We supply machines and spares to contractors who print murals in schools, offices and shops. They ask for a vertical UV wall printer that rolls along the wall on its own wheels, without a track.

1. Print a picture at least 1.8 m high and of any length. Its lowest edge may be at most 0.6 m above the floor. The machine must work under a 3.0 m ceiling.
2. Print at 0.8 m/s up and down. Follow walls up to 120 mm out of true, with slopes up to 1 in 30.
3. Neighbouring stripes must meet within 0.2 mm.
4. Carry four colours and white, 1 kg of ink in all.
5. Take up at most 500 mm along the wall and 750 mm out from it with the print head drawn back. Weigh at most 70 kg. For the van, no piece may be longer than 2.3 m once the machine is taken down.
6. Stand a 10° tilt in any direction, with the print unit at any height. Work on floors that fall 1 in 50.
7. One operator works it standing, from a screen, keyboard and mouse on the machine. The moving print unit must pass the operator's desk with at least 25 mm to spare.
8. The emergency stop must cut motion and lamp, and releasing it must not restart them. The print unit must never drop when power fails. The computer should keep its job.
9. Run on 230 V single phase, 300 W at most, indoors, in building dust.
10. Wearing parts must be replaceable with hand tools.
11. We expect 200 machines a year, at a middle price: cost matters, but a spoilt wall costs more.

The maker is a general machine builder with sheet-metal, machining, welding, coating and assembly shops. Its suppliers cover castings, mouldings, extrusions, rubber, circuit boards and drive components.

# The design

## What the wall asks of the machine

The machine prints a vertical stripe, steps sideways and prints the next. The nozzle plate is 36 mm wide, so a step is a 34° turn of a 120 mm wheel, or 35.6 mm.

I budget 55 kg in all, with about 8 kg in the carriage, head and ink. The cases that size it are:

- lifting 8 kg at 0.8 m/s, and holding it without power;
- following a 1 in 30 slope at 0.8 m/s, which needs 27 mm/s of head travel;
- a tall, narrow machine that starts and stops along its short side.

## Four choices that set the layout

| Question | Chosen | Rejected, and why |
|---|---|---|
| Where the ink rides | Five 200 ml tanks on the carriage | Tanks in the cabinet need pumps and 2 m of rise, and the pressure at the nozzles changes with height |
| What lifts | Toothed belt | A 20 mm screw of 20 mm lead must turn at 2,400 rpm; over 2.4 m it whirls at about 800, even with both ends held rigid |
| What guides | Two posts, 200 mm apart | On one post the rollers are 72 mm apart, so 0.1 mm of side play moves nozzles 384 mm away by 0.5 mm; here they are 272 mm apart and it is 0.14 mm |
| What steps | One motor on a through axle | Two motors can step unequally and turn the machine |

The posts stand one behind the other, square to the wall, behind the cabinet. The carriage runs on their left.

## A mast that comes apart

The posts are 40 mm slot-8 profiles and end at 2,700 mm. One-piece posts would be 2,564 mm long, over the van limit, so each is spliced at 1,400 mm by a core dowel and two steel bars. The longest pieces are then the 2,040 mm braces.

Sideways, one post has a second moment of about 82,000 mm⁴. Unbraced, a step at 0.3 m/s² puts 8 × 0.3 = 2.4 N on the top, which sways by 2.4 × 2,444³ / (3 × 69,000 × 164,000) ≈ 1 mm. Two 30 mm braces therefore join the posts at 1,985 mm. They lean only 3°, so the sway that remains must be measured.

## Three driven axes

| Axis | Needs | Has |
|---|---|---|
| Lift | 8 × 9.81 = 78 N; 118 N at 5 m/s² | 0.64 N m × 5 × 0.9 / 19.1 mm = 150 N |
| Travel | Ramp 16.5 N, slope 11 N, rolling about 11 N: 2.3 N m at the axle | 3.5 N m, set by current limit |
| Head slide | 27 mm/s and a light push | 30 mm/s, 200 N |

**Lift.** At 3,000 rpm, 5:1 and 120 mm a turn, the belt could run at 1.2 m/s. The motor's 1.3 N m spring brake holds 1.3 × 5 / 0.0191 = 340 N. Six acetal rollers run in the posts' outer slots, and the rear three sit on eccentrics that take up play. Rubber buffers end the stroke, and flags slow the carriage 90 mm before them.

**Travel.** A 40:1 gearbox and a 2:1 belt drive the left axle, which carries about 62% of the weight. The right wheels run free on pins. Tyres 0.1 mm apart in diameter would part by 8 mm over 10 m, so all four treads are turned at one setting.

**Head slide.** A stepper turns a Tr8 × 2 screw, which holds itself when power goes. The slide moves 150 mm on a 12 mm rail with two blocks. Ultrasonic sensors above and below the heads read the wall before the nozzles reach it. A steel guard round each head stands 0.5 mm proud of the nozzles and touches first.

## Pieces for 200 machines a year

At this volume I use drilling jigs, but no moulds or press tools apart from the tyre mould.

| Pieces | Material | Process, and what it asks |
|---|---|---|
| Base plate, axle cheeks | 6061-T6, 10 and 12 mm | Laser blanks; bearing seats milled from one side |
| Posts, braces | 6063-T6 | Sawn profile; posts reamed for dowels |
| Wheel hubs | 6061-T6 | Turned, with milled spokes |
| Tyres | Natural rubber | Moulded with stock on the tread, then turned |
| Axle, wheel pins | C45 | Axle ground to one diameter; pins turned |
| Carriage plate, slide arm, head plate | 6061-T6, 8 mm | Laser blanks; threads and pin holes machined |
| Feet, brace plates | S235, 4 mm | Laser, one bend |
| Cabinet, deck, door | DC01, 1.2 mm | Laser, bent, welded, powder-coated |
| Nozzle guards | Stainless 430, 3 mm | Laser, edges ground; magnetic, so a parking cap holds on them |

Servos, gearboxes, belts, bearings, rail, printheads, lamp, sensors, computer and power supplies are bought.

## Power, stop and moving leads

Four supplies give 48, 42, 24 and 12 V. One contact of the stop button cuts the 24 V line that feeds the motor contactor, lift brake, lamp and stepper. The other drops a relay in the same line, which only a start button brings back. The computer has its own 12 V supply and stays on.

The carriage's two cables climb the front post to a hook at about 1,630 mm and hang from there in a conduit. A sheet guard keeps the conduit off the lift belt. Ink tubes and ribbons loop inside the carriage with slack for the head's stroke.

## Building and servicing it

1. Join rear cheek, axle and base plate. Hang the travel belt over the axle's free end, then close with the front cheek.
2. Fit wheels, lower posts, splices and upper posts.
3. Lower the finished carriage onto the posts from above, and set its eccentrics. Under a 3.0 m ceiling it goes onto the lower posts before the upper ones are fitted.
4. Fit the crossbar and idler, clamp the open-ended lift belt and tension it with two jack screws.
5. Add braces, cabinet, electrics, door, deck and screen.

The lift belt changes by its clamps. The travel belt is closed, so changing it means taking off the cabinet, whose flanges cover two of the cheek's screws, then the skirt, the front left wheel and the front cheek.

## Check against the brief

| Target | Verdict |
|---|---|
| 1.8 m picture, from 0.6 m or lower | Met: about 1.94 m, from 455 mm, for both heads at full speed; about 1.90 m, from 495 mm, with the second lamp |
| 3.0 m ceiling | Met: mast 2.70 m; 2.83 m to the top of the cross laser with the carriage at its highest |
| 0.8 m/s, up and down | Speed met by calculation. **Missed** for printing upward: the only lamp sits above the heads, so ink laid on an up stroke stays wet until the next down stroke. A second lamp must go under the heads, lit in turn with the first. The lower wall sensor must move 40 mm down to clear it, and the carriage stop 40 mm higher |
| Wall 120 mm out, 1 in 30 | Met on a level floor: 150 mm, 1 in 27. **Missed** if the floor also falls 1 in 50 square to the wall: that alone takes 39 mm of the travel, and the steeper slope makes the lift slow down; levelling, as below, cures both |
| Stripes within 0.2 mm | To be tested: tyres, backlash and sway all count |
| 1 kg of ink, five inks | Met |
| 500 × 750 mm | Met: 443 mm with the mains plug, or 492 mm with the left axle moved out, by 667 mm |
| 70 kg | To be weighed: 55 kg budgeted, perhaps 63 kg; the wheel frame and longer base asked for below come on top |
| Pieces under 2.3 m | Met: 2.04 m |
| 10° tilt | **Missed** with the carriage high |
| Floor falling 1 in 50 | Partly met: it stands and drives while powered, but nothing levels it, so stripes lean by 39 mm over the picture's height if the floor falls along the wall; to be tested with power off. The wheels and travel drive need a frame of their own, with levelling screws between it and the base plate to set the mast plumb both ways. The computer must make up the 0.7 mm that each step then falls; that uses up the 0.1 m of spare picture height within 5 m, so a longer picture of full height must slope with the floor |
| 25 mm at the desk | Partly met: 26 mm from the front rollers to the deck, but 13 mm from their screws to the harness plug; the plug must move 15 mm to the right, which leaves 28 mm |
| Emergency stop, no drop | Met in the circuit and by the brake; to be tested |
| 230 V, 300 W | To be tested |
| Wearing parts by hand tools | Met with spare wheels and cheeks, since tyres are bonded and bearings pressed in; the travel belt is slow |
| Middle price | Not costed |

**Tilt.** With the carriage at the top, the centre of gravity is about 0.88 m high and 106 mm inside the left wheels' line, so the machine tips at about 7°. Parked low, it stands a little over 10°. That isn't enough. The carriage must be parked low before anyone moves the machine, and a longer wheelbase is the first change to make: 10° needs 880 × tan 10° = 155 mm, so the left axle must move out by 80 mm, which makes the machine 492 mm wide. That gives 186 mm, less perhaps 10 mm as the centre of gravity follows the wider base; the weighed machine must confirm it.

The wheels lift at 1.2 m/s², or 3.9 to 4.5 N m at the axle for 55 to 63 kg. The 4 N m peak limit is no full safeguard, so the 0.3 m/s² ramp matters. A dead stop from the top speed of 236 mm/s releases 1.5 J, against about 3.4 J to turn the machine over.

**Other weak spots.** Travel has no brake, so with power off only gearbox friction holds it on a slope; its motor needs a spring brake like the lift's, for about 7 W more. The front rollers' screws pass the cable chain's foot and hook at 8.5 mm, and the harness plug behind the cabinet at 13 mm, unguarded; fixed guards along the chain must keep fingers out, and the plug's move opens its own gap. At a right-hand inside corner about 366 mm of wall stays unprinted.

The model that follows has none of these changes yet, and all of them must be made before its release.

design.py (build123d, millimetres) builds the pieces and their assembly, and ends with product, the parts list, where each made piece names the folder of its shop programs. Its other words: bodies: what moves as one, the first standing still; joins: how the copies of a body hold; joints: a tree, each at 0 in the pose drawn; stops: copies that meet at the end of a range; couples: gears, screws, belts and cables; rolls: how it runs on the floor; cables: drawn only; order: each copy with the way it comes from, and how far; show: about six seconds of the product at work; along: threaded on before the wire is fixed; slings: cloth or cord fast to two bodies; yearly: how many are made in a year; spec: the ratings, loads, sizes and flows of such a product; drives: what moves each axis; tools: tool points with their payload; unit: two parts of one bought reducer or screw. Part 1 of 5:

FILE: design.py
"""Trackless vertical UV wall printer: wheeled base, cabinet, twin-post mast, ink carriage and wall-following head.

x runs along the wall, y from the door's face toward the wall, z up from the floor.
"""

from functools import cache
from math import acos, atan2, cos, degrees, hypot, pi, radians, sin, tan

from build123d import *


UP, DOWN, LEFT, RIGHT, FRONT, BACK = (0, 0, 1), (0, 0, -1), (-1, 0, 0), (1, 0, 0), (0, -1, 0), (0, 1, 0)
CUT = Mode.SUBTRACT

# ---- Threads and fasteners
PITCH = {3: 0.5, 4: 0.7, 5: 0.8, 6: 1, 8: 1.25}
CLEAR = {3: 3.4, 4: 4.5, 5: 5.5, 6: 6.6, 8: 9}
CORE = {3: 2.5, 4: 3.3, 5: 4.2, 6: 5, 8: 6.8}
CLINCH = {3: (4.2, 6.3, 1.5), 4: (5.4, 7.9, 2), 5: (6.4, 8.7, 2)}  # shank, body, height
STANDOFF_D = {3: 4.2, 4: 7.1}
CAP_HEAD = {3: (5.5, 2.5), 4: (7, 3), 5: (8.5, 4), 6: (10, 5), 8: (13, 6)}  # head, key
BUTTON_HEAD = {3: (5.7, 2), 4: (7.6, 2.5), 5: (9.5, 3), 6: (10.5, 4)}
WIDE_WASHER_T = {4: 1, 6: 1.6}
SUNK_HEAD = 2.24  # ISO 10642, in diameters
BEARINGS = {"6002": (15, 20.4, 32, 9), "6902": (15, 19.2, 28, 7), "608": (8, 12.5, 22, 7), "625": (5, 8.5, 16, 5)}  # bore, inner ring, outside, width
KEY_W, KEY_SEAT, KEY_ROOM = 5, 3, 2.3  # DIN 6885, 5 x 5
LEAD_IN, SOFT_PRESS, PRESS = 0.4, 0.08, {"6002": 0.02, "6902": 0.02, "608": 0.01, "625": 0}  # interference in plastics, and of each bearing's seat in aluminium
PIN_HOLES, PIN_SEATS = {3: 2.98, 4: 3.98, 5: 4.98, 8: 7.98}, {3: 3.02, 8: 8.02}  # reamed to hold an ISO 2338 m6 pin, and to slip over it
CIRCLIP_GROOVE, CIRCLIP_T = (23, 1.1), 1  # DIN 472, 22 x 1
SEATS = {code: (round(outside - PRESS[code], 2), width) for code, (_, _, outside, width) in BEARINGS.items()}

# ---- Base
BASE_W, BASE_D, BASE_T, BASE_TOP, BASE_CORNER = 370, 575, 10, 136, 5
BASE_UNDER = BASE_TOP - BASE_T
WINDOW_X, WINDOW_Y, WINDOW_W, WINDOW_D = 94, 155, 96, 120  # cable ways under the cabinet
BELT_WAY = (10, 22)  # too narrow for a finger
CHEEK_Y, CHEEK_T, CHEEK_W, CHEEK_LOW, CHEEK_CORNER = 40, 12, 365, 24, 3
CHEEK_SCREW_XS, SKIRT_SCREW_ZS = (-160, -45, 45, 160), (45, 105)
BEARING_SHOULDER = 27
SKIRT_T, SKIRT_SEAM = 2, 1  # its two halves meet under the base and pull out sideways
VENT_YS, VENT_Z, VENT_SLOT, VENT_PITCH, VENT_COUNT = (182, 393), 86, (52, 4), 8, 13
AXLE_D, AXLE_X, AXLE_Z = 15, 140, 60
WHEEL_D, HUB_D, HUB_LIP_D, HUB_ROOM_D, TYRE_EDGE = 120, 98, 101, 92, 5
HUB_OUT, HUB_LIP, HUB_FACE, HUB_WEB, HUB_IN = 4, 2, 1, -13, -36  # along the axle, from its end
SPOKES, SPOKE_GAP_R, SPOKE_GAP_W, SPOKE_GAP_CORNER = 5, (22, 44), (15, 33), 8
CAP_D, CAP_T, CAP_EDGE, SPACER_D, SPACER_L, SLIP = 30, 6, 1.5, 19, CHEEK_Y + HUB_WEB, 0.1
WHEEL_KEY, PULLEY_KEY, PULLEY_KEY_Y = 10, 18, 90.5
COLLAR_D, COLLAR_W, COLLAR_SPACER_L = 34, 13, 5  # each driven wheel's screw clamps its inner ring against a collar
FREE_PLAY, HUB_SHOULDER = 0.5, 24  # each right wheel runs free on a pin, with both bearings in its hub
FREE_RINGS = [HUB_FACE + FREE_PLAY - k * (COLLAR_SPACER_L + BEARINGS["6902"][3]) for k in (1, 2)]
SPIGOT_D, SPIGOT_L, PIN_WASHER = 31.95, 10, (38, 6)  # the pin is drawn into the cheek's second seat

# ---- Servo drives: 60 mm motors on planetary gearboxes, HTD 5M belts
DRIVE_Z, TRAVEL_DRIVE_Y = 81, 120
MOUNT_W, MOUNT_T, MOUNT_SCREW_X, MOUNT_CORNER = 70, 10, 24, 6
TENSION_SLOT, TENSION_SLOT_X = (17, 7.2), -3  # the travel drive shifts in these: in to pass its belt over the flanges, out to tension it
NOSE_D, NOSE_PCD, DRIVE_SHAFT_D, MOTOR_PCD, ADAPTER_L = 40, 52, 14, 70, 33
GEARBOX_LS, SERVO_LS, BRAKE_LS = (93, 80), (82, 95), (0, 36)  # travel, lift
TRAVEL_RATIO, LIFT_RATIO, LIFT_TORQUE, SERVO_RPM, GEAR_YIELD = 40, 5, 0.64, 3000, 0.9
BELT_PITCH, BELT_T, BELT_CORD = 5, 1.7, 0.57
TRAVEL_TEETH, AXLE_TEETH, LIFT_TEETH, TRAVEL_BELT_W, LIFT_BELT_W = 20, 40, 24, 9, 15
TRAVEL_R, AXLE_PULLEY_R, LIFT_R = (teeth * BELT_PITCH / (2 * pi) - BELT_CORD for teeth in (TRAVEL_TEETH, AXLE_TEETH, LIFT_TEETH))
PULLEY_START, LIFT_BELT_AT, AXLE_PULLEY_L, AXLE_BELT_AT = 11, 30, 22, 15.5

# ---- Mast: slot-8 profiles
POST, POST_X, MAST_Y, POST_GAP, MAST_TOP, SPLICE_Z = 40, -70, 422, 200, 2700, 1400
POST_YS = (MAST_Y - POST_GAP / 2, MAST_Y + POST_GAP / 2)
POST_LEFT, POST_RIGHT, POST_FRONT = POST_X - POST / 2, POST_X + POST / 2, POST_YS[0] - POST / 2
SLOT, SLOT_LIP, SLOT_BEVEL, PROFILE_CORE, PROFILE_CORNER = 8.2, 3, 1, 6.8, 1.5
POST_SLOT, POST_VOID = (18, 9.7, 9.4, 14), (7.6, 14.5)  # room: width, depth, floor width, floor depth; void: side, place
BRACE, BRACE_SLOT, BRACE_VOID = 30, (16, 5.8, 7.6, 10), (4, 11.5)
DOWEL_D, DOWEL_L, DOWEL_IN, SPLICE_DOWEL_L = 8, 20, 8, 30
SPLICE_BAR, SPLICE_SCREWS = (120, 16, 6), (-45, -15, 15, 45)
BRACKET_T, FOOT_W, FOOT_H, FOOT_L, FOOT_SLOT_ZS, FOOT_BOLT = 4, 40, 62, 38, (28, 50), (27, 10)
PIVOT_X, PIVOT_Z, BRACE_LEAN, BRACE_OVER, BRACE_L = -16, 1985, 3, 195, 2040
DISC_R, DISC_SLOT_R, DISC_FLANGE, DISC_BOLT_Z = 60, 47, 34, 40
BAR_T, BAR_BOLT_Z, TIE_H, TIE_ZS, CROSSBAR_H, GAUGE_PIN_L = 8, 13, 40, (1540, 1720), 50, 12  # pins in the slots set the posts' spacing
CROSSBAR_Z = MAST_TOP - CROSSBAR_H / 2
IDLER_Z, IDLER_W, IDLER_SHAFT_D, IDLER_SHAFT_L, IDLER_PLAY = 2668, 21, 7.98, 58, (-6, 10)
IDLER_CHEEK_T, IDLER_CHEEK_ZS, IDLER_CHEEK_NOSE, IDLER_CHEEK_THROAT, IDLER_SCREW_ZS = 12, (-18, 26), 12, 8, (-8, 18)
BUFFER_D, BUFFER_L, BUFFER_BEYOND = 20, 20, 10  # the stop on the front post keeps the carriage on the mast while the crossbar is off
LIFT_BUFFER_X, LIFT_BUFFER_D, LIFT_BUFFER_L, LIFT_BUFFER_STUD = -107, 25, 20, 15  # a pair astride the belt at each end of the stroke
BUFFER_BLOCK, BUFFER_BLOCK_BOLT = (20, 96, 40), 41
FLAG_YS, FLAG_H, FLAG_BOLT_Z, FLAG_LEAD = (-19, 11), 100, 30, 90  # each trips the limit sensor this far ahead of the buffers
SHIELD_T, SHIELD_Y, SHIELD_LEFT, SHIELD_ZS, SHIELD_FLANGE = 2, 388, -96, (145, 1345), 20  # it keeps the conduit off the lift belt
SHIELD_ARM_ZS, SHIELD_ARM_W, SHIELD_ARM_END = (300, 745, 1190), 40, 12
CHAIN_Y, CHAIN_W, CHAIN_H, CHAIN_ZS, CHAIN_LINK, CHAIN_SCREW = 285, 27, 16, (1005, 1630), 25, 6
HOOK_H, HOOK_REAR, SHELF_W, SHELF_L, HOSE_AT, CHAIN_FOOT_REAR = 50, 391, 46, 46, (-21, 368), 335
GLAND_D, HOSE_D, HARNESS_D = 20, 22, 4.5
ELBOW_NECK, ELBOW_R, ELBOW_L, ELBOW_TURN = 6, 16, 30, 35  # the conduit leaves the carriage level, aimed between the front post and the lower buffer

# ---- Carriage: heights count from its middle
CARRIAGE_Z, CARRIAGE_HIGH = 1405, 2580
PLATE_T, PLATE_H, PLATE_YS, PLATE_IN = 8, 140, (272, 624), -100
PLATE_OUT = PLATE_IN - PLATE_T
ROLLER_D, ROLLER_W, ROLLER_FLAT, ROLLER_SHOULDER, ROLLER_ZS = 36, 11, 6, 18, (-52, 0, 52)
ROLLER_REACH = POST / 2 + ROLLER_D / 2 - (SLOT / 2 + SLOT_BEVEL - ROLLER_FLAT / 2)
ROLLER_YS = (POST_YS[0] - ROLLER_REACH, POST_YS[1] + ROLLER_REACH)
ROLLER_BAR_T, ROLLER_BAR_W, ROLLER_BAR_BOLT, ROLLER_SPACER_D = 22, 28, 36, 12
THROW, ECCENTRIC_ZS, ECCENTRIC_FLATS = 0.75, (-4, 11.5, 16.5), 13  # each rear roller is turned up to its post on an eccentric bush
ROLLER_BOSS_D, ROLLER_BOSS_H = 28, 2
ROLLER_SPACER_L = POST_X - BEARINGS["608"][3] / 2 - PLATE_IN - ROLLER_BAR_T
PAD, CLAMP_L, CLAMP_T, CLAMP_PITCH, CLAMP_BOLT = (5, 40, 90), 42, 6, 45, (14, 12.5)  # a plate with eight teeth for each end of the belt
BELT_X = PLATE_IN + PAD[0] + BELT_T + LIFT_R
LIMIT_AT, LIMIT_D, LIMIT_GAP = (509, -52), 8, 1
COVER_T, COVER_LEFT, COVER_REAR, COVER_SCREW_YS = 1, -212, 548, (310, MAST_Y, 520)
COVER_TOP = PLATE_H / 2 + COVER_T
CARRIAGE_LOW = BASE_TOP + BUFFER_BLOCK[2] + LIFT_BUFFER_L + COVER_TOP
LID, LID_WINDOW, LID_SCREW_Z, LID_VENT, LID_VENT_PITCH, LID_VENT_COUNT = (112, 118), (100, 96), 54, (64, 3), 8, 8  # one over each board
TRAY_X, TRAY_T, TRAY_YS, TRAY_ZS, TRAY_NOTCH = -178, 1.5, (316, 546), (-68, 63), (350, 402, 11)  # it carries the boards and parts them from the ink
PILLAR_YS, PILLAR_ZS, PILLAR_FLATS, PILLAR_STUD = (340, 540), (-59, 57), 7, 6
BUTTON_X, BUTTON_ZS, BUTTON_D, BEZEL_D, GLAND_AT = -185, (-28, 0, 28), 16, 18, (-192, 300)
TANK_BOX_YS, TANK_BOX_TOP, TANK_BOX_RIGHT, TANK_BOX_LAP, TANK_BOX_FLANGE = (290, 515), 198, -146, 16, 18
TANK_X, TANK_Y, TANK_W, TANK_D, TANK_PITCH, TANKS, NECK_D = -187, 405, 46, 42, 43, 5, 24
OUTLET_X, OUTLET_D, OUTLET_HOLE, INK_TUBE_D = -172, 3, 7, 4  # a barb for 4 x 2.5 tube; each tank goes in with its tube on
TANK_YS = [TANK_Y + (k - (TANKS - 1) / 2) * TANK_PITCH for k in range(TANKS)]
LEAD_HOLES, LEAD_HOLE_D = ((-204, 532), (-124, 525), (-199, 525)), 8  # lamp, upper and lower sensor
LEVEL_SLOT, TANK_BOX_SCREW_YS, LASER_Y, LASER_H = (70, 6), (320, 490), 355, 45
TANK_FACE_SCREW_XS, TANK_FACE_SCREW_Z, TANK_TAB_H = (-203, -156), 188, 12
END_VENT, END_VENT_PITCH, END_VENT_COUNT, END_VENT_Z = (26, 4), 10, 4, 168

# ---- Head slide: MGN12 rail, NEMA 17 stepper, Tr8 x 2 screw
SLIDE_IN, SLIDE_OUT = 10, 140
RAIL_Z, RAIL_Y, RAIL_L, RAIL_PITCH, RAIL_SCREWS = -4, 325, 285, 25, (0, 3, 6, 8, 10)
SLIDER_L, SLIDER_H, SLIDER_HOLES, SLIDER_PITCH, ARM_Y = 45.4, 13, 20, 60, 360
SLIDER_YS = (ARM_Y + SLIDER_L / 2, ARM_Y + SLIDER_L / 2 + SLIDER_PITCH)
STOP_D, STOP_L, STOP_Z, END_SENSOR_YS, END_SENSOR_Z, END_SENSOR_HOLES = 5, 16, -14, (361, 594), -25, 16  # the sensors read the slide blocks' steel bodies ahead of the stops
ARM_T, ARM_H, ARM_CORNER = 8, 44, 8
ARM_IN = PLATE_OUT - SLIDER_H
ARM_OUT = ARM_IN - ARM_T
NUT_BLOCK_W, NUT_BLOCK_T, NUT_BLOCK_Y, NUT_D, NUT_PCD, NUT_BLOCK_BOLT = 24, 14, 374, 10.2, 16, 12
SCREW_X, SCREW_Z, SCREW_D, SCREW_LEAD, SCREW_YS = ARM_OUT - NUT_BLOCK_W / 2, 38, 8, 2, (342, 550)
STEPPER_Y, STEPPER_MOUNT, STEPPER_MOUNT_T, STEPPER_PILOT, STEPPER_HOLES, STEPPER_MOUNT_BOLT = 318, 44, 8, 22, 31, 12
TAIL_Y, TAIL_W, TAIL_T, TAIL_SHOULDER, TAIL_BOLT = 532, 28, 10, 13.5, 8
JOURNAL_Y, RETAINER_T, RETAINER_HOLES = TAIL_Y + TAIL_T - BEARINGS["625"][3], 2, 19  # the tail bearing takes the thrust both ways
COUPLING_Y, COUPLING_L, BLOCK_CORNER = 329, 25, 4

# ---- Head
HEAD_REAR, HEAD_Y, HEAD_T, HEAD_H, HEAD_LEFT, HEAD_CORNER = 570, 655, 8, 148, -216, 2
GUARD_Y, GUARD_H = COVER_REAR - SLIDE_OUT - 8, 140  # the head cover's side laps the carriage cover over the whole stroke
PRINTHEAD_X, PRINTHEAD_ZS, NOZZLE, NOZZLE_PROUD, PRINTHEAD_HOLES = -172, (34, -34), (36, 32), 2.5, (54, 32)
SKID, SKID_BEVEL, SKID_ANGLE, SKID_HOLES = (66, 60, 3), 2, 30, (54, 44)  # the guards meet the wall 0.5 before the nozzles
HEAD_PIN_D, HEAD_PIN_L, HEAD_PIN_IN, ARM_PIN_ZS = 3, 10, 6, (-30, 30)  # dowels square each printhead to the plate, and the plate to the arm
STEM_XS, HEAD_PLATE_SCREW_ZS = (-13.5, -4.5, 4.5, 13.5), (-55, 0, 55)
HEAD_VENT, HEAD_VENT_PITCH, HEAD_VENT_COUNT = (80, 3), 8, 7
LAMP_X, LAMP_W, LAMP_L, LAMP_H, LAMP_HOLES = -180, 64, 88, 28, (40, 50)
SENSOR_D, SENSOR_SPAN, SENSOR_RISES, SENSOR_Y = 18, (-32, 30), (60, 20), 575  # above and below, on the nozzles' track, set back by their blind zone and the wall's relief
SENSOR_BRACKET, SENSOR_BRACKET_T, SENSOR_BRACKET_HOLES, SENSOR_RIM = (30, 48), 2, (18, 40), 14

# ---- Cabinet
SHEET, CABINET_W, CABINET_FRONT, CABINET_BACK = 1.2, 370, 17, 240
DECK_TOP, DECK_KNEE, DECK_SLOPE, DECK_LIP_Z, DECK_SKIRT = 950, 198, 42, 761, 10
DECK_EDGE_Z = DECK_TOP - DECK_KNEE * tan(radians(DECK_SLOPE))
SIDE_REAR, SIDE_NOSE, FRONT_FLANGE, FOOT_FLANGE, DECK_FLANGE, TOP_FLANGE, BACK_FLANGE = 238.5, 5, 28, 22, 36, 20, 18
CABINET_BOLT_X, CABINET_BOLT_YS = 172, (70, 135, 200)
RAIL_W, RAIL_H, RAIL_FLANGE = 350, 36, 14
KEYBOARD, KEYBOARD_X, KEYBOARD_UP, MOUSE, MOUSE_X = (290, 120, 12), -37, 44, (110, 62, 36), 42
MAGNET = (260, 80, 0.8)  # keeps the keyboard on the slope
POWER_BUTTON_X, DECK_SCREW_X, DECK_SCREW_UPS = 20, 160, (KEYBOARD_UP - BUTTON_HEAD[5][0] / 2, 243)
INLET_AT, INLET_CUT, SIDE_SWITCH_AT, USB_AT = (203, 195), (27.5, 31.5), (97, 800), (150, 845)
STOP_BUTTON_AT, STOP_BUTTON_D, FAN_AT, FAN_HOLES, INTAKE_AT, FAN_SLOT = (140, 790), 22, (120, 640), 71.5, (120, 260), (58, 4)
START_BUTTON_AT, LOCK_WASHER_T = (97, 790), 0.6
SOCKET_AT, SCREEN_LEAD_AT, GROMMET_D, EARTH_AT, COMPUTER_AT, COMPUTER_HOLES = (-37, 900), (70, 920), 14, (-110, 162), (80, 820), 100
DOOR_W, DOOR_ZS, DOOR_T = 367, (155, 759), 14.5
HINGE_X, HINGE_Y, HINGE_ZS, LUG_T, PIN_D, PIN_L, PIN_PLAY = 177.5, 7, (170, 730), 5, 4, 12, 0.3  # each lug stands on the bend of a cross rail
LUG_R, LUG_ARM, LUG_LEG, LUG_FOOT, DOOR_LUG = 4.3, (-2.5, 2), (-18, -11), 40, (-12, 5)
STIFFENER_X, STIFFENER_W, STIFFENER_H, STIFFENER_BRIM, STIFFENER_T = -3, 80, 13, 16, 1  # a hat section against twist, closed by the door's flanges
LATCH_X, LATCH_Z, LATCH_H, LATCH_W, LATCH_AXIS_Z, LATCH_BOSS, LATCH_SCREW_ZS = -124, 456, 92, 27, 428, 20, (455, 488)
DOOR_EARTH, DECK_EARTH_AT, BASE_EARTH_AT = (135, 260), (-130, 70), (0, 152)
STAY_XS, STAY_Z, STAY_D, STAY_END, DOOR_OPEN = (-168, -100), 748, 3, (8, 8), 105  # a cord checks the door
EYE_TIP, EYE_L, EYE_T, EYE_HOLE, EYE_ROOTS = 14, 13, 3, 4, (20, 80)
CAM_T, CAM_L, CAM_W, CAM_SQUARE, BUMPER_X, BUMPER_ZS, BUMPER_H = 4, 46, 18, 8, -170, (328, 528), 17
CAM_RAMP, CAM_RAMP_ANGLE, CAM_RAMP_TURN = 1.5, 20, 225  # on the corner that meets the flange first; it draws the door in
NOZZLE_CAP, NOZZLE_CAP_X, NOZZLE_CAP_ZS = (46, 42, 8), 110, (560, 620)  # they wait inside the door while the machine prints
NOZZLE_CAP_LIP, NOZZLE_CAP_RECESS = (1, 0.8), 3  # width, height: the lip reaches through the guard and seals on the nozzle plate's rim

# ---- Screen: heights count from its hinge
TILT_Y, TILT_Z, TILT, SCREEN_T = 215, 975, 90, 1.5
SCREEN_W, SCREEN_D, SCREEN_ZS, SCREEN_WINDOW, SCREEN_MID = 334, 30, (-17, 237), (295, 221), 112
SCREEN_BACK_FLANGE, VESA, SCREEN_SCREW_Z, SCREEN_LEAD_Z = 24, 75, 205, 30
SCREEN_LOOP_Y = 295  # the lead's loop behind the screen pays out as the screen folds
LEAF_SCREW_ZS, HINGE_FOOT_X, HINGE_FOOT_YS, HINGE_FOOT_T = (20, 45), 9, (-9.5, 16), 2.5
DOUBLER_T, DOUBLER_L, DOUBLER_LEG = 3, 34, 22  # a tapped angle under each hinge's foot

# ---- Electrics
PANEL_W, PANEL_ZS, PANEL_T, PANEL_POST, PANEL_POST_X, PANEL_POST_ZS = 308, (180, 720), 2, 12, 144, (187, 460, 713)
PANEL_Y = CABINET_BACK - PANEL_POST - PANEL_T
SUPPLIES = {48: (-44, 385, 215, 115), 24: (-72, 530, 159, 97), 42: (110, 385, 82, 99), 12: (110, 250, 82, 99)}  # x, z, width, height
DRIVER_XS, DRIVER_Z, DRIVER_HOLES = (50, 110), 530, 90
DIN_X, DIN_Z, DIN_L, DIN_HOLES = -15, 250, 150, 136
TERMINALS_X, BREAKER_X, CONTACTOR_X = -60, -22, 24
MAIN_BOARD, MAIN_BOARD_AT, STOP_BOARD, STOP_BOARD_AT = (160, 90), (-60, 655), (110, 90), (86, 655)
HEAD_BOARD, HEAD_BOARD_AT, FOLLOWER_BOARD, FOLLOWER_BOARD_AT = (120, 96), (484, -6), (100, 96), (366, -6)
BOARD_T, BOARD_POST, BOARD_MARGIN, BOARD_HOLE, BOARD_CORNER, PLUG_H, PLUG_PITCH = 1.6, 8, 5, 3.2, 3, 7, 40
STOP_PLUGS = {"supply": (-36, -37), "coil": (-19, -37), "driver": (0, -37), "brake": (20, -37), "fan": (37, -37),
              "lamp switch": (-39, 37), "main": (-16, 37), "carriage": (20, 37), "button": (47, 14), "start": (47, -12)}
FOLLOWER_PLUGS = {"harness": (24, -40), "near end": (2, -40), "far end": (-12, -40), "limit": (-29, -40), "stepper": (26, 40), "laser": (11, 40),
                  "lamp": (-4, 40), "upper sensor": (-25, 40), "lower sensor": (-43, -20), "buttons": (42, 0)}


# ======== Features

def seats(way, points):
    """Places for screws: the origin under the head, z toward the driver."""
    return [Plane(origin=p, z_dir=way).location for p in points]


def grid(width, height, z=0):
    return [Pos(x * width / 2, y * height / 2, z) for x in (-1, 1) for y in (-1, 1)]


def ring(diameter, z=0):
    return grid(diameter / 2 ** 0.5, diameter / 2 ** 0.5, z)


def within(frames, places):
    return [frame * place for frame in frames for place in places]


def sunk(places, depth):
    return [place * Pos(0, 0, -depth) for place in places]


def turned(places, depth=0):
    """The same axes, met from the far side of a wall of that depth."""
    return [place * Pos(0, 0, -depth) * Rot(180, 0, 0) for place in places]


def box(xs, ys, zs, mode=Mode.ADD):
    with Locations((min(xs), min(ys), min(zs))):
        Box(*(max(span) - min(span) for span in (xs, ys, zs)), align=Align.MIN, mode=mode)


def rod(d, z0, z1, places=(Pos(),), mode=Mode.ADD):
    with Locations(*sunk(places, -(z0 + z1) / 2)):
        Cylinder(d / 2, abs(z1 - z0), mode=mode)


def drill(places, d, depth):
    rod(d, -depth, 0, places, CUT)


def tap(places, d, depth):
    """A blind thread, and the core hole that runs on under it."""
    drill(places, d, depth)
    drill(places, CORE[d], depth + round(3 * PITCH[d], 1))


def countersink(places, d, depth):
    drill(places, CLEAR[d], depth)
    with Locations(*places):
        Cone(CLEAR[d] / 2, SUNK_HEAD * d / 2, (SUNK_HEAD * d - CLEAR[d]) / 2, align=(Align.CENTER, Align.CENTER, Align.MAX), mode=CUT)


def seat(places, d, depth):
    """A bore for a bearing or a pilot, with its lead-in."""
    drill(places, d, depth)
    with Locations(*places):
        Cone(d / 2, d / 2 + LEAD_IN, LEAD_IN, align=(Align.CENTER, Align.CENTER, Align.MAX), mode=CUT)


def slots(plane, centres, size, pitch, count, depth):
    """Rows of upright vent slots."""
    with BuildSketch(plane) as vents:
        with Locations(*centres), GridLocations(pitch, 0, count, 1):
            SlotOverall(*size, rotation=90)
    extrude(vents.sketch, depth, both=True, mode=CUT)


def fold(start, end, out, rise, reach, t):
    """A square bend of inner radius t, and its leg. start to end is the outer corner, out points off the web, rise along the leg."""
    run = Vector(end) - Vector(start)
    with BuildSketch(Plane(start, x_dir=out, z_dir=Vector(out).cross(Vector(rise)))) as leg:
        with BuildLine():
            Polyline((-t, 2 * t), (-t, reach), (0, reach), (0, 2 * t))
            CenterArc((-2 * t, 2 * t), 2 * t, 270, 90)
            Line((-2 * t, 0), (-2 * t, t))
            CenterArc((-2 * t, 2 * t), t, 270, 90)
        make_face()
    extrude(leg.sketch, run.length, dir=run)


def spin(points):
    """A turned body about z, from (radius, z) points."""
    with BuildSketch(Plane.XZ) as half:
        Polygon(*points, align=None)
    revolve(half.sketch, Axis.Z)


def prism(plane, outline, depth, corner=0, mode=Mode.ADD):
    """A rectangle (u0, u1, v0, v1) with round corners, drawn out from the plane."""
    u0, u1, v0, v1 = outline
    with BuildSketch(plane) as face:
        with Locations(((u0 + u1) / 2, (v0 + v1) / 2)):
            RectangleRounded(u1 - u0, v1 - v0, corner) if corner else Rectangle(u1 - u0, v1 - v0)
    extrude(face.sketch, depth, mode=mode)


def hexagon(across, z0, z1, mode=Mode.ADD):
    with BuildSketch(Plane.XY.offset(z0)) as face:
        RegularPolygon(across / 2, 6, major_radius=False)
    extrude(face.sketch, z1 - z0, mode=mode)


def across_y(y):
    """The plane at that y, with x and z as its own axes; it faces the operator."""
    return Plane.XZ.offset(-y)


def board_holes(size):
    return grid(size[0] - 2 * BOARD_MARGIN, size[1] - 2 * BOARD_MARGIN, BOARD_T)


# ======== Places

# Base
CHEEKS = [Pos(0, CHEEK_Y, 0), Pos(0, BASE_D - CHEEK_Y, 0) * Rot(0, 0, 180)]
CHEEK_TOP_SEATS = seats(UP, [(x, CHEEK_T / 2, BASE_TOP) for x in CHEEK_SCREW_XS])
CHEEK_END_SEATS = [s for side in (-1, 1) for s in seats((side, 0, 0), [(side * (CHEEK_W / 2 + SKIRT_T), CHEEK_T / 2, z) for z in SKIRT_SCREW_ZS])]
CHEEK_BORES = seats(FRONT, [(x, 0, AXLE_Z) for x in (AXLE_X, -AXLE_X)])
AXLES = [Pos(side * AXLE_X, 0, AXLE_Z) for side in (-1, 1)]  # the driven axle, and the line of the wheel pins
AXLE_ENDS = [Plane((0, 0, 0), x_dir=UP, z_dir=FRONT).location, Plane((0, BASE_D, 0), x_dir=UP, z_dir=BACK).location]
WHEELS = within(AXLES, AXLE_ENDS)
DRIVEN_WHEELS, FREE_WHEELS = WHEELS[:2], WHEELS[2:]
WHEEL_CAPS = sunk(DRIVEN_WHEELS, -HUB_FACE) + sunk(FREE_WHEELS, -HUB_FACE - FREE_PLAY)
AXLE_BEARINGS, WHEEL_SPACERS = sunk(DRIVEN_WHEELS, CHEEK_Y + BEARINGS["6002"][3]), sunk(DRIVEN_WHEELS, CHEEK_Y)
HUB_BEARINGS, PIN_WASHERS = within(FREE_WHEELS, [Pos(0, 0, z) for z in FREE_RINGS]), turned(FREE_WHEELS, CHEEK_Y + CHEEK_T)
RING_YS = (CHEEK_Y + BEARINGS["6002"][3], BASE_D - CHEEK_Y - BEARINGS["6002"][3])
COLLAR_SPACERS = [WHEELS[0] * Pos(0, 0, -y) for y in (RING_YS[0] + COLLAR_SPACER_L, RING_YS[1])] + sunk(HUB_BEARINGS, -BEARINGS["6902"][3])
AXLE_COLLARS = [WHEELS[0] * Pos(0, 0, -y) for y in (RING_YS[0] + COLLAR_SPACER_L + COLLAR_W, RING_YS[1] - COLLAR_SPACER_L)]
AXLE_COLLAR_SEAT = seats(BACK, [(-12, 4.5, COLLAR_W / 2)])[0]
KEY_FLOOR = AXLE_D / 2 - KEY_SEAT
WHEEL_KEY_YS = (-HUB_WEB - WHEEL_KEY / 2 - 0.5, BASE_D + HUB_WEB + WHEEL_KEY / 2 + 0.5)
WHEEL_KEYS = [AXLES[0] * Pos(0, y, KEY_FLOOR) for y in WHEEL_KEY_YS]
TRAVEL_BELT_Y = PULLEY_KEY_Y - AXLE_PULLEY_L / 2 + AXLE_BELT_AT
AXLE_PULLEY = AXLES[0] * Plane((0, TRAVEL_BELT_Y - AXLE_BELT_AT, 0), x_dir=UP, z_dir=BACK).location
DRIVES = [Plane((0, TRAVEL_DRIVE_Y, DRIVE_Z), x_dir=RIGHT, z_dir=FRONT).location, Plane((BELT_X, MAST_Y - LIFT_BELT_AT, DRIVE_Z), x_dir=LEFT, z_dir=BACK).location]
DRIVE_PULLEYS = within(DRIVES, [Pos(0, 0, PULLEY_START) * Rot(0, 0, 90)])
MOUNT_SEATS = seats(BACK, [(x, BASE_TOP - DRIVE_Z, MOUNT_T / 2) for x in (-MOUNT_SCREW_X, MOUNT_SCREW_X)])
TRAVEL_MOUNT_SEATS, LIFT_MOUNT_SEATS = (within([drive], MOUNT_SEATS) for drive in DRIVES)
BASE_EARTH = Pos(*BASE_EARTH_AT, BASE_TOP)
SERVOS = [drive * Pos(0, 0, -length) for drive, length in zip(DRIVES, GEARBOX_LS)]
SERVO_SEATS = turned(ring(MOTOR_PCD), 8)
COLLAR_SEAT = seats(FRONT, [(10.5, -4, 14)])[0]
HUB_SET_SCREW = seats(FRONT, [(0, 0, 4)])[0]
TRAVEL_SPAN, TRAVEL_RISE = hypot(AXLE_X, DRIVE_Z - AXLE_Z), degrees(atan2(DRIVE_Z - AXLE_Z, AXLE_X))
TRAVEL_BELT = Pos(0, TRAVEL_BELT_Y, DRIVE_Z) * Rot(0, 180 - TRAVEL_RISE, 0)
CABINET_SEATS = seats(UP, [(side * CABINET_BOLT_X, y, BASE_TOP + SHEET) for side in (-1, 1) for y in CABINET_BOLT_YS])

# Mast
LOWER_POSTS = [Pos(POST_X, y, BASE_TOP) for y in POST_YS]
UPPER_POSTS = [Pos(POST_X, y, SPLICE_Z) for y in POST_YS]
POST_FEET = [post * Rot(0, 0, turn) * Pos(POST / 2, 0, 0) for post, inward in zip(LOWER_POSTS, (90, -90)) for turn in (0, inward)]
BRACE_PLATES = [Pos(PIVOT_X, y - POST / 2, PIVOT_Z) for y in POST_YS]
BRACES = [plate * Pos(0, BRACKET_T + BRACE / 2, 0) * Rot(0, -BRACE_LEAN, 0) * Pos(0, 0, BRACE_OVER - BRACE_L) for plate in BRACE_PLATES]
BRACE_RUN = tan(radians(BRACE_LEAN))
BRACE_FEET = [Pos(PIVOT_X + (PIVOT_Z - BASE_TOP) * BRACE_RUN, y - POST / 2 + BRACKET_T + BRACE, BASE_TOP) * Rot(0, 0, 90) for y in POST_YS]
FOOT_BASE_SEATS = seats(UP, [(FOOT_BOLT[0], side * FOOT_BOLT[1], BRACKET_T) for side in (-1, 1)])
POST_FOOT_SEATS = [Plane((BRACKET_T, 0, z), x_dir=UP, z_dir=RIGHT).location for z in FOOT_SLOT_ZS]
BRACE_FOOT_SEATS = [Plane((BRACKET_T, z * BRACE_RUN, z), x_dir=(0, BRACE_RUN, 1), z_dir=RIGHT).location for z in FOOT_SLOT_ZS]
DISC_POST_SEATS = [Plane((POST_RIGHT - PIVOT_X + BRACKET_T, POST / 2, z), x_dir=UP, z_dir=RIGHT).location for z in (-DISC_BOLT_Z, DISC_BOLT_Z)]
DISC_BRACE_SEATS = [Rot(0, -BRACE_LEAN, 0) * Plane((0, 0, z), x_dir=UP, z_dir=FRONT).location for z in (-DISC_SLOT_R, 0, DISC_SLOT_R)]
SPLICES = [post * Plane((side * (POST / 2 - SLOT_LIP), 0, 0), x_dir=UP, z_dir=(side, 0, 0)).location for post in UPPER_POSTS for side in (1, -1)]
SPLICE_SEATS = [Pos(x, 0, 0) for x in SPLICE_SCREWS]
TIES, CROSSBAR = [Pos(POST_RIGHT, MAST_Y, z) for z in TIE_ZS], Pos(POST_RIGHT, MAST_Y, CROSSBAR_Z)
BAR_SEATS = [Plane((BAR_T, y - MAST_Y, z), x_dir=UP, z_dir=RIGHT).location for y in POST_YS for z in (-BAR_BOLT_Z, BAR_BOLT_Z)]
GAUGE_SEATS = seats(RIGHT, [(BAR_T, y - MAST_Y, 0) for y in POST_YS])
IDLER = Plane((BELT_X, MAST_Y, IDLER_Z), x_dir=RIGHT, z_dir=FRONT).location
IDLER_CHEEK_Y = IDLER_W / 2 + ROLLER_SPACER_L + IDLER_CHEEK_T / 2
IDLER_CHEEKS = [Pos(BELT_X, MAST_Y + side * IDLER_CHEEK_Y, IDLER_Z) for side in (-1, 1)]
IDLER_CHEEK_SEATS = seats(RIGHT, [(POST_RIGHT + BAR_T - BELT_X, 0, z) for z in IDLER_SCREW_ZS])
JACK_SEAT = Pos(0, 0, IDLER_CHEEK_ZS[1])
BUFFER = Plane((POST_X, POST_FRONT - BRACKET_T, CARRIAGE_HIGH + PLATE_H / 2 + BUFFER_BEYOND + BUFFER_D / 2), x_dir=UP, z_dir=FRONT).location
BUFFER_BLOCK_PLACE = Pos(LIFT_BUFFER_X, MAST_Y, BASE_TOP)
BLOCK_BOLT_SEATS, BLOCK_BUFFER_SEATS = ([Pos(0, side * y, BUFFER_BLOCK[2]) for side in (-1, 1)] for y in (BUFFER_BLOCK_BOLT, IDLER_CHEEK_Y))
CHEEK_BUFFER_SEAT = seats(DOWN, [(LIFT_BUFFER_X - BELT_X, 0, CARRIAGE_HIGH + COVER_TOP + LIFT_BUFFER_L - IDLER_Z)])
LIFT_BUFFERS = within([BUFFER_BLOCK_PLACE], BLOCK_BUFFER_SEATS) + within(IDLER_CHEEKS, CHEEK_BUFFER_SEAT)
FLAGS = [Plane((POST_LEFT - BRACKET_T, POST_YS[1], z + LIMIT_AT[1] + side * (FLAG_LEAD - FLAG_H / 2)), x_dir=UP, z_dir=LEFT).location
         for z, side in ((CARRIAGE_LOW, 1), (CARRIAGE_HIGH, -1))]
FLAG_SEATS = [Pos(side * FLAG_BOLT_Z, 0, 0) for side in (-1, 1)]
SHIELD_SEATS = [Plane((POST_RIGHT + SHIELD_T, POST_YS[1], z), x_dir=UP, z_dir=RIGHT).location for z in SHIELD_ARM_ZS]
CHAIN_PLATES = [Pos(POST_RIGHT, 0, z) for z in CHAIN_ZS]
CHAIN_PLATE_SEATS = [Plane((BRACKET_T, POST_YS[0], z), x_dir=UP, z_dir=RIGHT).location for z in (-BAR_BOLT_Z, BAR_BOLT_Z)]
CHAIN_SEATS = seats(RIGHT, [(BRACKET_T + 2, CHAIN_Y + side * CHAIN_SCREW, 0) for side in (-1, 1)])
SHELF_Z = -HOOK_H / 2 - 2 * BRACKET_T - 2
SHELF_HOLE = seats(DOWN, [(HOSE_AT[0] - POST_RIGHT, HOSE_AT[1], SHELF_Z)])

# Carriage and head
CARRIAGE = Pos(0, 0, CARRIAGE_Z)
ROLLER_BARS = [Pos(PLATE_IN, y, 0) for y in ROLLER_YS]
ROLLER_SEATS = [Plane((ROLLER_BAR_T, 0, z), x_dir=UP, z_dir=RIGHT).location for z in ROLLER_ZS]
ECCENTRIC_SEAT = Pos(THROW, 0, ECCENTRIC_ZS[2])
ROLLERS = sunk(within(ROLLER_BARS, ROLLER_SEATS), -ROLLER_SPACER_L)
ROLLER_BAR_SEATS = seats(LEFT, [(-PLATE_T, 0, z) for z in (-ROLLER_BAR_BOLT, ROLLER_BAR_BOLT)])
BELT_PAD = Plane((PLATE_IN, MAST_Y, 0), x_dir=BACK, z_dir=RIGHT).location
CLAMPS, CLAMP_HOLES = [Pos(0, side * CLAMP_PITCH / 2, 0) for side in (-1, 1)], grid(2 * CLAMP_BOLT[0], 2 * CLAMP_BOLT[1])
PAD_HOLES = within(CLAMPS, CLAMP_HOLES)
RAIL = Plane((PLATE_OUT, RAIL_Y, RAIL_Z), x_dir=BACK, z_dir=LEFT).location
RAIL_HOLES = [Pos(RAIL_PITCH * (k + 0.5), 0, 0) for k in range(RAIL_L // RAIL_PITCH)]
RAIL_SEATS = [RAIL * RAIL_HOLES[k] for k in RAIL_SCREWS]
SLIDERS = [RAIL * Pos(y - RAIL_Y, 0, 0) for y in SLIDER_YS]
SLIDER_SEATS = within(SLIDERS, grid(SLIDER_HOLES, SLIDER_HOLES, SLIDER_H + ARM_T))
STOP_PINS = seats(LEFT, [(PLATE_OUT, y, STOP_Z) for y in (ARM_Y - SLIDE_IN - STOP_D / 2, SLIDER_YS[1] + SLIDER_L / 2 + SLIDE_OUT + STOP_D / 2)])
END_SENSORS = [Plane((PLATE_OUT, y, END_SENSOR_Z), x_dir=BACK, z_dir=LEFT).location for y in END_SENSOR_YS]
END_SENSOR_SEATS = [Pos(side * END_SENSOR_HOLES / 2, 0, 0) for side in (-1, 1)]
LIMIT = seats(LEFT, [(PLATE_OUT, *LIMIT_AT)])
LIMIT_TIP = PLATE_OUT - POST_LEFT + BRACKET_T + LIMIT_GAP
SCREW_AXIS = Plane((SCREW_X, 0, SCREW_Z), x_dir=RIGHT, z_dir=BACK).location
STEPPER, COUPLING = SCREW_AXIS * Pos(0, 0, STEPPER_Y), SCREW_AXIS * Pos(0, 0, COUPLING_Y)
STEPPER_SEATS = within([STEPPER], grid(STEPPER_HOLES, STEPPER_HOLES, STEPPER_MOUNT_T))
COUPLING_SEATS = seats(LEFT, [(-7, 0, 6), (-9, 0, COUPLING_L - 6)])
STEPPER_MOUNT_SEATS = seats(RIGHT, [(PLATE_IN, STEPPER_Y + STEPPER_MOUNT_T / 2, SCREW_Z + side * STEPPER_MOUNT_BOLT) for side in (-1, 1)])
TAIL_SEATS = seats(RIGHT, [(PLATE_IN, TAIL_Y + TAIL_T / 2, SCREW_Z + side * TAIL_BOLT) for side in (-1, 1)])
TAIL_BORE = SCREW_AXIS * Pos(0, 0, TAIL_Y + TAIL_T)
RETAINER_SEATS = grid(RETAINER_HOLES, RETAINER_HOLES, RETAINER_T)[::3]
NUT = SCREW_AXIS * Pos(0, 0, NUT_BLOCK_Y) * Rot(180, 0, 0)
NUT_BLOCK_SEATS = seats(LEFT, [(ARM_OUT - NUT_BLOCK_W, NUT_BLOCK_Y + NUT_BLOCK_T / 2, RAIL_Z + side * NUT_BLOCK_BOLT) for side in (-1, 1)])
COVER_SEATS = [s for side in (1, -1) for s in seats((0, 0, side), [(PLATE_IN - PLATE_T / 2, y, side * COVER_TOP) for y in COVER_SCREW_YS])]
CARRIAGE_BUTTONS = seats(FRONT, [(BUTTON_X, PLATE_YS[0] - COVER_T, z) for z in BUTTON_ZS])
ELBOW = Plane((*GLAND_AT, -COVER_TOP), x_dir=BACK, z_dir=DOWN).location * Rot(0, 0, ELBOW_TURN)
FOLLOWER, HEAD_DRIVER = (Plane((TRAY_X - BOARD_POST, *at), x_dir=FRONT, z_dir=LEFT).location for at in (FOLLOWER_BOARD_AT, HEAD_BOARD_AT))
LIDS = [Plane((COVER_LEFT, *at), x_dir=FRONT, z_dir=LEFT).location for at in (FOLLOWER_BOARD_AT, HEAD_BOARD_AT)]
LID_SEATS = [Pos(0, side * LID_SCREW_Z, COVER_T) for side in (-1, 1)]
PILLARS, PILLAR_L = seats(LEFT, [(PLATE_OUT, y, z) for y in PILLAR_YS for z in PILLAR_ZS]), PLATE_OUT - TRAY_X
TRAY_SEATS = sunk(PILLARS, -PILLAR_L - TRAY_T)
CARRIAGE_BOARD_SEATS = within([FOLLOWER], board_holes(FOLLOWER_BOARD)) + within([HEAD_DRIVER], board_holes(HEAD_BOARD))
TANK_PLACES = [Pos(TANK_X, y, COVER_TOP) for y in TANK_YS]
TANK_LAP_SEATS = seats(LEFT, [(COVER_LEFT - COVER_T, y, COVER_TOP - TANK_BOX_LAP / 2 - 2) for y in TANK_BOX_SCREW_YS])
TANK_FOOT_SEATS = seats(UP, [(TANK_BOX_RIGHT + TANK_BOX_FLANGE / 2 + 1, y, COVER_TOP + COVER_T) for y in TANK_BOX_SCREW_YS])
TANK_TOP_X = TANK_BOX_RIGHT - TANK_BOX_FLANGE / 2 + 1
TANK_TOP_SEATS = seats(UP, [(TANK_TOP_X, y, TANK_BOX_TOP) for y in TANK_BOX_SCREW_YS])
TANK_FACE_SEATS = seats(FRONT, [(x, TANK_BOX_YS[0], TANK_FACE_SCREW_Z) for x in TANK_FACE_SCREW_XS])
LASER = Pos(TANK_TOP_X, LASER_Y, TANK_BOX_TOP)
LEAD_GROMMETS = seats(UP, [(*at, COVER_TOP) for at in (*LEAD_HOLES[:2], (TANK_TOP_X, LASER_Y))]) + seats(DOWN, [(*LEAD_HOLES[2], -COVER_TOP)])
HEAD_FRONT, HEAD_TOP = HEAD_Y + HEAD_T, HEAD_H / 2 + COVER_T
ARM_MID = ARM_IN - ARM_T / 2
HEAD_PLATE_SEATS = seats(BACK, [(ARM_MID, HEAD_FRONT, z) for z in HEAD_PLATE_SCREW_ZS])
ARM_PINS = seats(BACK, [(ARM_MID, HEAD_Y, z) for z in ARM_PIN_ZS])
PRINTHEADS = [across_y(HEAD_Y).location * Pos(PRINTHEAD_X, z, 0) for z in PRINTHEAD_ZS]
PRINTHEAD_SEATS = within(PRINTHEADS, grid(*PRINTHEAD_HOLES))
PRINTHEAD_PINS = [Pos(side * PRINTHEAD_HOLES[0] / 2, 0, 0) for side in (-1, 1)]
SKIDS, SKID_SEATS = turned(PRINTHEADS, HEAD_T), grid(*SKID_HOLES, SKID[2])
DAMPERS = [PRINTHEADS[0] * Pos(x, 0, 28) for x in STEM_XS] + [PRINTHEADS[1] * Pos(STEM_XS[2], 0, 28)]
HEAD_COVER_ARM_SEATS = seats(UP, [(ARM_MID, HEAD_Y - 15, HEAD_TOP)]) + seats(DOWN, [(ARM_MID, y, -HEAD_TOP) for y in (HEAD_REAR + 15, HEAD_Y - 15)])
HEAD_COVER_PLATE_SEATS = seats(LEFT, [(HEAD_LEFT - COVER_T, HEAD_Y + HEAD_T / 2, side * (HEAD_H / 2 - 12)) for side in (-1, 1)])
LAMP = Pos(LAMP_X, HEAD_FRONT - 3 - LAMP_L / 2, HEAD_TOP)
LAMP_SEATS = turned(grid(*LAMP_HOLES), COVER_T)
SENSOR_BRACKETS = [Pos(ARM_MID, SENSOR_Y, HEAD_TOP), Pos(PRINTHEAD_X, SENSOR_Y, -HEAD_TOP) * Rot(0, 180, 0)]
SENSOR_BRACKET_SEATS = [Pos(0, y, SENSOR_BRACKET_T) for y in SENSOR_BRACKET_HOLES]
SENSOR_HOLES = [Plane((x, SENSOR_BRACKET_T, rise), x_dir=RIGHT, z_dir=BACK).location for x, rise in zip((PRINTHEAD_X - ARM_MID, 0), SENSOR_RISES)]
WALL_SENSORS = [bracket * hole for bracket, hole in zip(SENSOR_BRACKETS, SENSOR_HOLES)]

# Cabinet, door and screen
HALF = CABINET_W / 2
DECK = Pos(0, 0, DECK_EDGE_Z) * Rot(DECK_SLOPE, 0, 0)  # y runs up the slope
DECK_SEATS = [DECK * Pos(side * DECK_SCREW_X, up, 0) for side in (-1, 1) for up in DECK_SCREW_UPS]
POWER_BUTTON = DECK * Pos(POWER_BUTTON_X, KEYBOARD_UP - BEZEL_D / 2, 0)
SIDE_SWITCH, USB, INLET = (Plane((-HALF, *at), x_dir=FRONT, z_dir=LEFT).location for at in (SIDE_SWITCH_AT, USB_AT, INLET_AT))
STOP_BUTTON, START_BUTTON, FAN = (Plane((HALF, *at), x_dir=BACK, z_dir=RIGHT).location for at in (STOP_BUTTON_AT, START_BUTTON_AT, FAN_AT))
SOCKET, GROMMET, EARTH, COMPUTER = (Plane((x, CABINET_BACK, z), x_dir=LEFT, z_dir=BACK).location for x, z in (SOCKET_AT, SCREEN_LEAD_AT, EARTH_AT, COMPUTER_AT))
EARTH_POINTS = turned([EARTH], SHEET) + [BASE_EARTH]  # masked in coating, like the earth tabs' blades
EARTH_LUGS = sunk(EARTH_POINTS, -LOCK_WASHER_T)
CROSS_RAILS = [Pos(0, CABINET_FRONT + SHEET, BASE_TOP), Pos(0, CABINET_FRONT + SHEET, DOOR_ZS[1]) * Rot(0, 180, 0)]
HINGES = [Pos(HINGE_X, HINGE_Y, z) for z in HINGE_ZS]
STAY_Y = (SHEET + CABINET_FRONT) / 2
STAY_EYES = [Pos(STAY_XS[0], STAY_Y, STAY_Z) * Rot(0, 0, 180), Pos(STAY_XS[1], STAY_Y, STAY_Z)]  # on the cabinet, and on the door
STAY_L = ((HINGES[0] * Rot(0, 0, DOOR_OPEN) * HINGES[0].inverse() * STAY_EYES[1]).position - STAY_EYES[0].position).length
DECK_EARTH = DECK * Pos(*DECK_EARTH_AT, -SHEET) * Rot(-90, 0, 0)
KEYBOARD_PLACE = DECK * Pos(KEYBOARD_X, KEYBOARD_UP, MAGNET[2])
LATCH = across_y(0).location * Pos(LATCH_X, LATCH_AXIS_Z, 0)
LATCH_SEATS = turned([Pos(0, z - LATCH_AXIS_Z, 0) for z in LATCH_SCREW_ZS], SHEET)
CAM_BACK = CABINET_FRONT + SHEET + CAM_T
SCREEN = Pos(0, TILT_Y, TILT_Z)
LEAF_SEATS = [s for side in (-1, 1) for s in seats((side, 0, 0), [(side * SCREEN_W / 2, 0, z) for z in LEAF_SCREW_ZS])]
SCREEN_SEATS = [s for side in (-1, 1) for s in seats((side, 0, 0), [(side * SCREEN_W / 2, 0, SCREEN_SCREW_Z)])]
VESA_SEATS = within(seats(BACK, [(0, SCREEN_D / 2, SCREEN_MID)]), grid(VESA, VESA))
SCREEN_GROMMET = seats(BACK, [(SCREEN_LEAD_AT[0], SCREEN_D / 2, SCREEN_LEAD_Z)])

HINGE_FOOT_SEATS = seats(UP, [(side * (SCREEN_W / 2 + HINGE_FOOT_X), TILT_Y + y, DECK_TOP) for side in (-1, 1) for y in HINGE_FOOT_YS])
DOUBLERS = [Pos(side * (HALF - SHEET), TILT_Y + sum(HINGE_FOOT_YS) / 2, DECK_TOP - 2 * SHEET) * Rot(0, 0, turn) for side, turn in ((-1, 0), (1, 180))]

# Electrical plate: its x and y are the product's x and z
PANEL = across_y(PANEL_Y).location
PANEL_SEATS = [Pos(side * PANEL_POST_X, z, 0) for side in (-1, 1) for z in PANEL_POST_ZS]
SUPPLY_PLACES = {volts: Pos(x, z, 0) for volts, (x, z, *_) in SUPPLIES.items()}
SUPPLY_HOLES = {volts: grid(w - 40, h - 50)[::1 if volts == 48 else 3] for volts, (_, _, w, h) in SUPPLIES.items()}
DRIVERS = [Pos(x, DRIVER_Z, 0) for x in DRIVER_XS]
DRIVER_SEATS = [Pos(0, side * DRIVER_HOLES / 2, 0) for side in (-1, 1)]
UNIT_HOLES = [SUPPLY_PLACES[volts] * hole for volts in SUPPLIES for hole in SUPPLY_HOLES[volts]] + within(DRIVERS, DRIVER_SEATS)
DIN_SEATS = [Pos(DIN_X + side * DIN_HOLES / 2, DIN_Z, 0) for side in (-1, 1)]
MAIN, STOP = (Pos(*at, BOARD_POST - PANEL_T) for at in (MAIN_BOARD_AT, STOP_BOARD_AT))
PANEL_BOARD_SEATS = within([MAIN], board_holes(MAIN_BOARD)) + within([STOP], board_holes(STOP_BOARD))


# ======== Made pieces: base

@cache
def make_base_plate():
    with BuildPart() as plate:
        prism(Plane.XY.offset(BASE_UNDER), (-BASE_W / 2, BASE_W / 2, 0, BASE_D), BASE_T, BASE_CORNER)
        with BuildSketch(Plane.XY.offset(BASE_UNDER)):
            with Locations((-WINDOW_X, WINDOW_Y), (WINDOW_X, WINDOW_Y)):
                RectangleRounded(WINDOW_W, WINDOW_D, 2 * BASE_CORNER)
            with Locations((BELT_X - LIFT_R, MAST_Y), (BELT_X + LIFT_R, MAST_Y)):
                RectangleRounded(*BELT_WAY, 3)
            with Locations(*[(TENSION_SLOT_X + side * MOUNT_SCREW_X, TRAVEL_DRIVE_Y - MOUNT_T / 2) for side in (-1, 1)]):
                SlotOverall(*TENSION_SLOT)
        extrude(amount=BASE_T, mode=CUT)
        countersink(within(CHEEKS, CHEEK_TOP_SEATS) + LIFT_MOUNT_SEATS, 6, BASE_T)
        drill([BASE_EARTH], 5, BASE_T)
        drill(sunk(CABINET_SEATS, SHEET) + sunk(within(POST_FEET + BRACE_FEET, FOOT_BASE_SEATS), BRACKET_T), 6, BASE_T)
        drill(sunk(within([BUFFER_BLOCK_PLACE], BLOCK_BOLT_SEATS), BUFFER_BLOCK[2]), 6, BASE_T)
        seat(LOWER_POSTS, PIN_HOLES[DOWEL_D], BASE_T)
    return plate.part


@cache
def make_axle_cheek():
    with BuildPart() as cheek:
        box((-CHEEK_W / 2, CHEEK_W / 2), (0, CHEEK_T), (CHEEK_LOW, BASE_UNDER))
        fillet(cheek.edges().filter_by(Axis.Y).group_by(Axis.Z)[0], CHEEK_CORNER)
        seat(CHEEK_BORES, *SEATS["6002"])  # bearing 6002
        drill(CHEEK_BORES, BEARING_SHOULDER, CHEEK_T)
        tap(sunk(CHEEK_TOP_SEATS, BASE_T), 6, 12)
        tap(sunk(CHEEK_END_SEATS, SKIRT_T), 4, 10)
    return cheek.part


@cache
def make_skirt():
    t, half, ys = SKIRT_T, CHEEK_W / 2 + SKIRT_T, (CHEEK_Y, BASE_D - CHEEK_Y)
    with BuildPart() as skirt:
        box((SKIRT_SEAM / 2, half - 2 * t), ys, (CHEEK_LOW - t, CHEEK_LOW))
        fold(*[(half, y, CHEEK_LOW - t) for y in ys], RIGHT, UP, BASE_UNDER - CHEEK_LOW + t - 0.5, t)
        slots(Plane.YZ, [(y, VENT_Z) for y in VENT_YS], VENT_SLOT, VENT_PITCH, VENT_COUNT, half)
        drill(within(CHEEKS, CHEEK_END_SEATS), CLEAR[4], t)
    return skirt.part


KEYWAYS = [(WHEEL_KEY_YS[0], WHEEL_KEY), (PULLEY_KEY_Y, PULLEY_KEY), (WHEEL_KEY_YS[1], WHEEL_KEY)]


@cache
def make_axle():
    with BuildPart() as axle:
        rod(AXLE_D, -BASE_D, 0, AXLE_ENDS[:1])
        chamfer(axle.edges().filter_by(GeomType.CIRCLE), LEAD_IN)
        with BuildSketch(Plane.XY.offset(KEY_FLOOR)):
            for y, length in KEYWAYS:
                with Locations((0, y)):
                    SlotOverall(length, KEY_W, rotation=90)
        extrude(amount=KEY_SEAT, mode=CUT)
        tap(AXLE_ENDS, 6, 15)
    return axle.part


@cache
def make_wheel_pin():
    with BuildPart() as pin:
        rod(SPIGOT_D, -RING_YS[0], SPIGOT_L - RING_YS[0])
        rod(SPACER_D, -RING_YS[0], FREE_RINGS[1])
        rod(AXLE_D, FREE_RINGS[1], 0)  # bearings 6902
        ends = pin.edges().filter_by(GeomType.CIRCLE).group_by(Axis.Z)
        chamfer(ends[0] + ends[-1], LEAD_IN)
        tap([Pos()] + turned([Pos()], RING_YS[0]), 6, 15)
    return pin.part


@cache
def make_pin_washer():
    with BuildPart() as washer:
        rod(PIN_WASHER[0], 0, PIN_WASHER[1])
        rod(CLEAR[6], 0, PIN_WASHER[1], mode=CUT)
    return washer.part


def spoked_hub(web):
    """The rim with its lip, and five spokes that reach back to web."""
    (r0, r1), (w0, w1) = SPOKE_GAP_R, SPOKE_GAP_W
    spin([(0, HUB_FACE), (HUB_ROOM_D / 2, HUB_FACE), (HUB_ROOM_D / 2, HUB_OUT), (HUB_LIP_D / 2 - LEAD_IN, HUB_OUT), (HUB_LIP_D / 2, HUB_OUT - LEAD_IN),
          (HUB_LIP_D / 2, HUB_LIP), (HUB_D / 2, HUB_LIP), (HUB_D / 2, HUB_IN + 1), (HUB_D / 2 - 1, HUB_IN), (HUB_ROOM_D / 2, HUB_IN), (HUB_ROOM_D / 2, web), (0, web)])
    with BuildSketch(Plane.XY.offset(web)) as gaps:
        with PolarLocations(0, SPOKES):
            Polygon((r0, -w0 / 2), (r1, -w1 / 2), (r1, w1 / 2), (r0, w0 / 2), align=None)
        fillet(gaps.vertices(), SPOKE_GAP_CORNER)
    extrude(gaps.sketch, HUB_FACE - web, mode=CUT)


@cache
def make_wheel_hub():
    with BuildPart() as hub:
        spoked_hub(HUB_WEB)
        seat(turned([Pos()], -HUB_WEB), AXLE_D, HUB_FACE - HUB_WEB)
        box((0, AXLE_D / 2 + KEY_ROOM), (-KEY_W / 2, KEY_W / 2), (HUB_WEB, HUB_FACE), CUT)
    return hub.part


@cache
def make_free_hub():
    """The outer bearing stands on the shoulder; the inner one is pressed in until it meets the spacer."""
    (d, width), face = SEATS["6902"], [Pos(0, 0, HUB_FACE)]
    with BuildPart() as hub:
        spoked_hub(FREE_RINGS[1])
        drill(face, HUB_SHOULDER, HUB_FACE - FREE_RINGS[1])
        seat(face, d, HUB_FACE - FREE_RINGS[0])  # bearings 6902
        seat(turned([Pos()], -FREE_RINGS[1]), d, width + FREE_PLAY)
    return hub.part


@cache
def make_tyre():
    with BuildPart() as tyre:
        rod(WHEEL_D, HUB_IN, HUB_LIP)  # the tread is turned true
        fillet(tyre.edges().filter_by(GeomType.CIRCLE), TYRE_EDGE)
        rod(HUB_D, HUB_IN, HUB_LIP, mode=CUT)
    return tyre.part


@cache
def make_wheel_cap():
    with BuildPart() as cap:
        rod(CAP_D, 0, CAP_T)
        chamfer(cap.edges().filter_by(GeomType.CIRCLE).sort_by(Axis.Z)[-1], CAP_EDGE)
        countersink([Pos(0, 0, CAP_T)], 6, CAP_T)
    return cap.part


def sleeve(d, bore, length):
    with BuildPart() as part:
        rod(d, 0, length)
        seat([Pos(0, 0, length)], bore, length)
    return part.part


@cache
def make_wheel_spacer():
    return sleeve(SPACER_D, AXLE_D + SLIP, SPACER_L)


@cache
def make_collar_spacer():
    return sleeve(SPACER_D, AXLE_D + SLIP, COLLAR_SPACER_L)
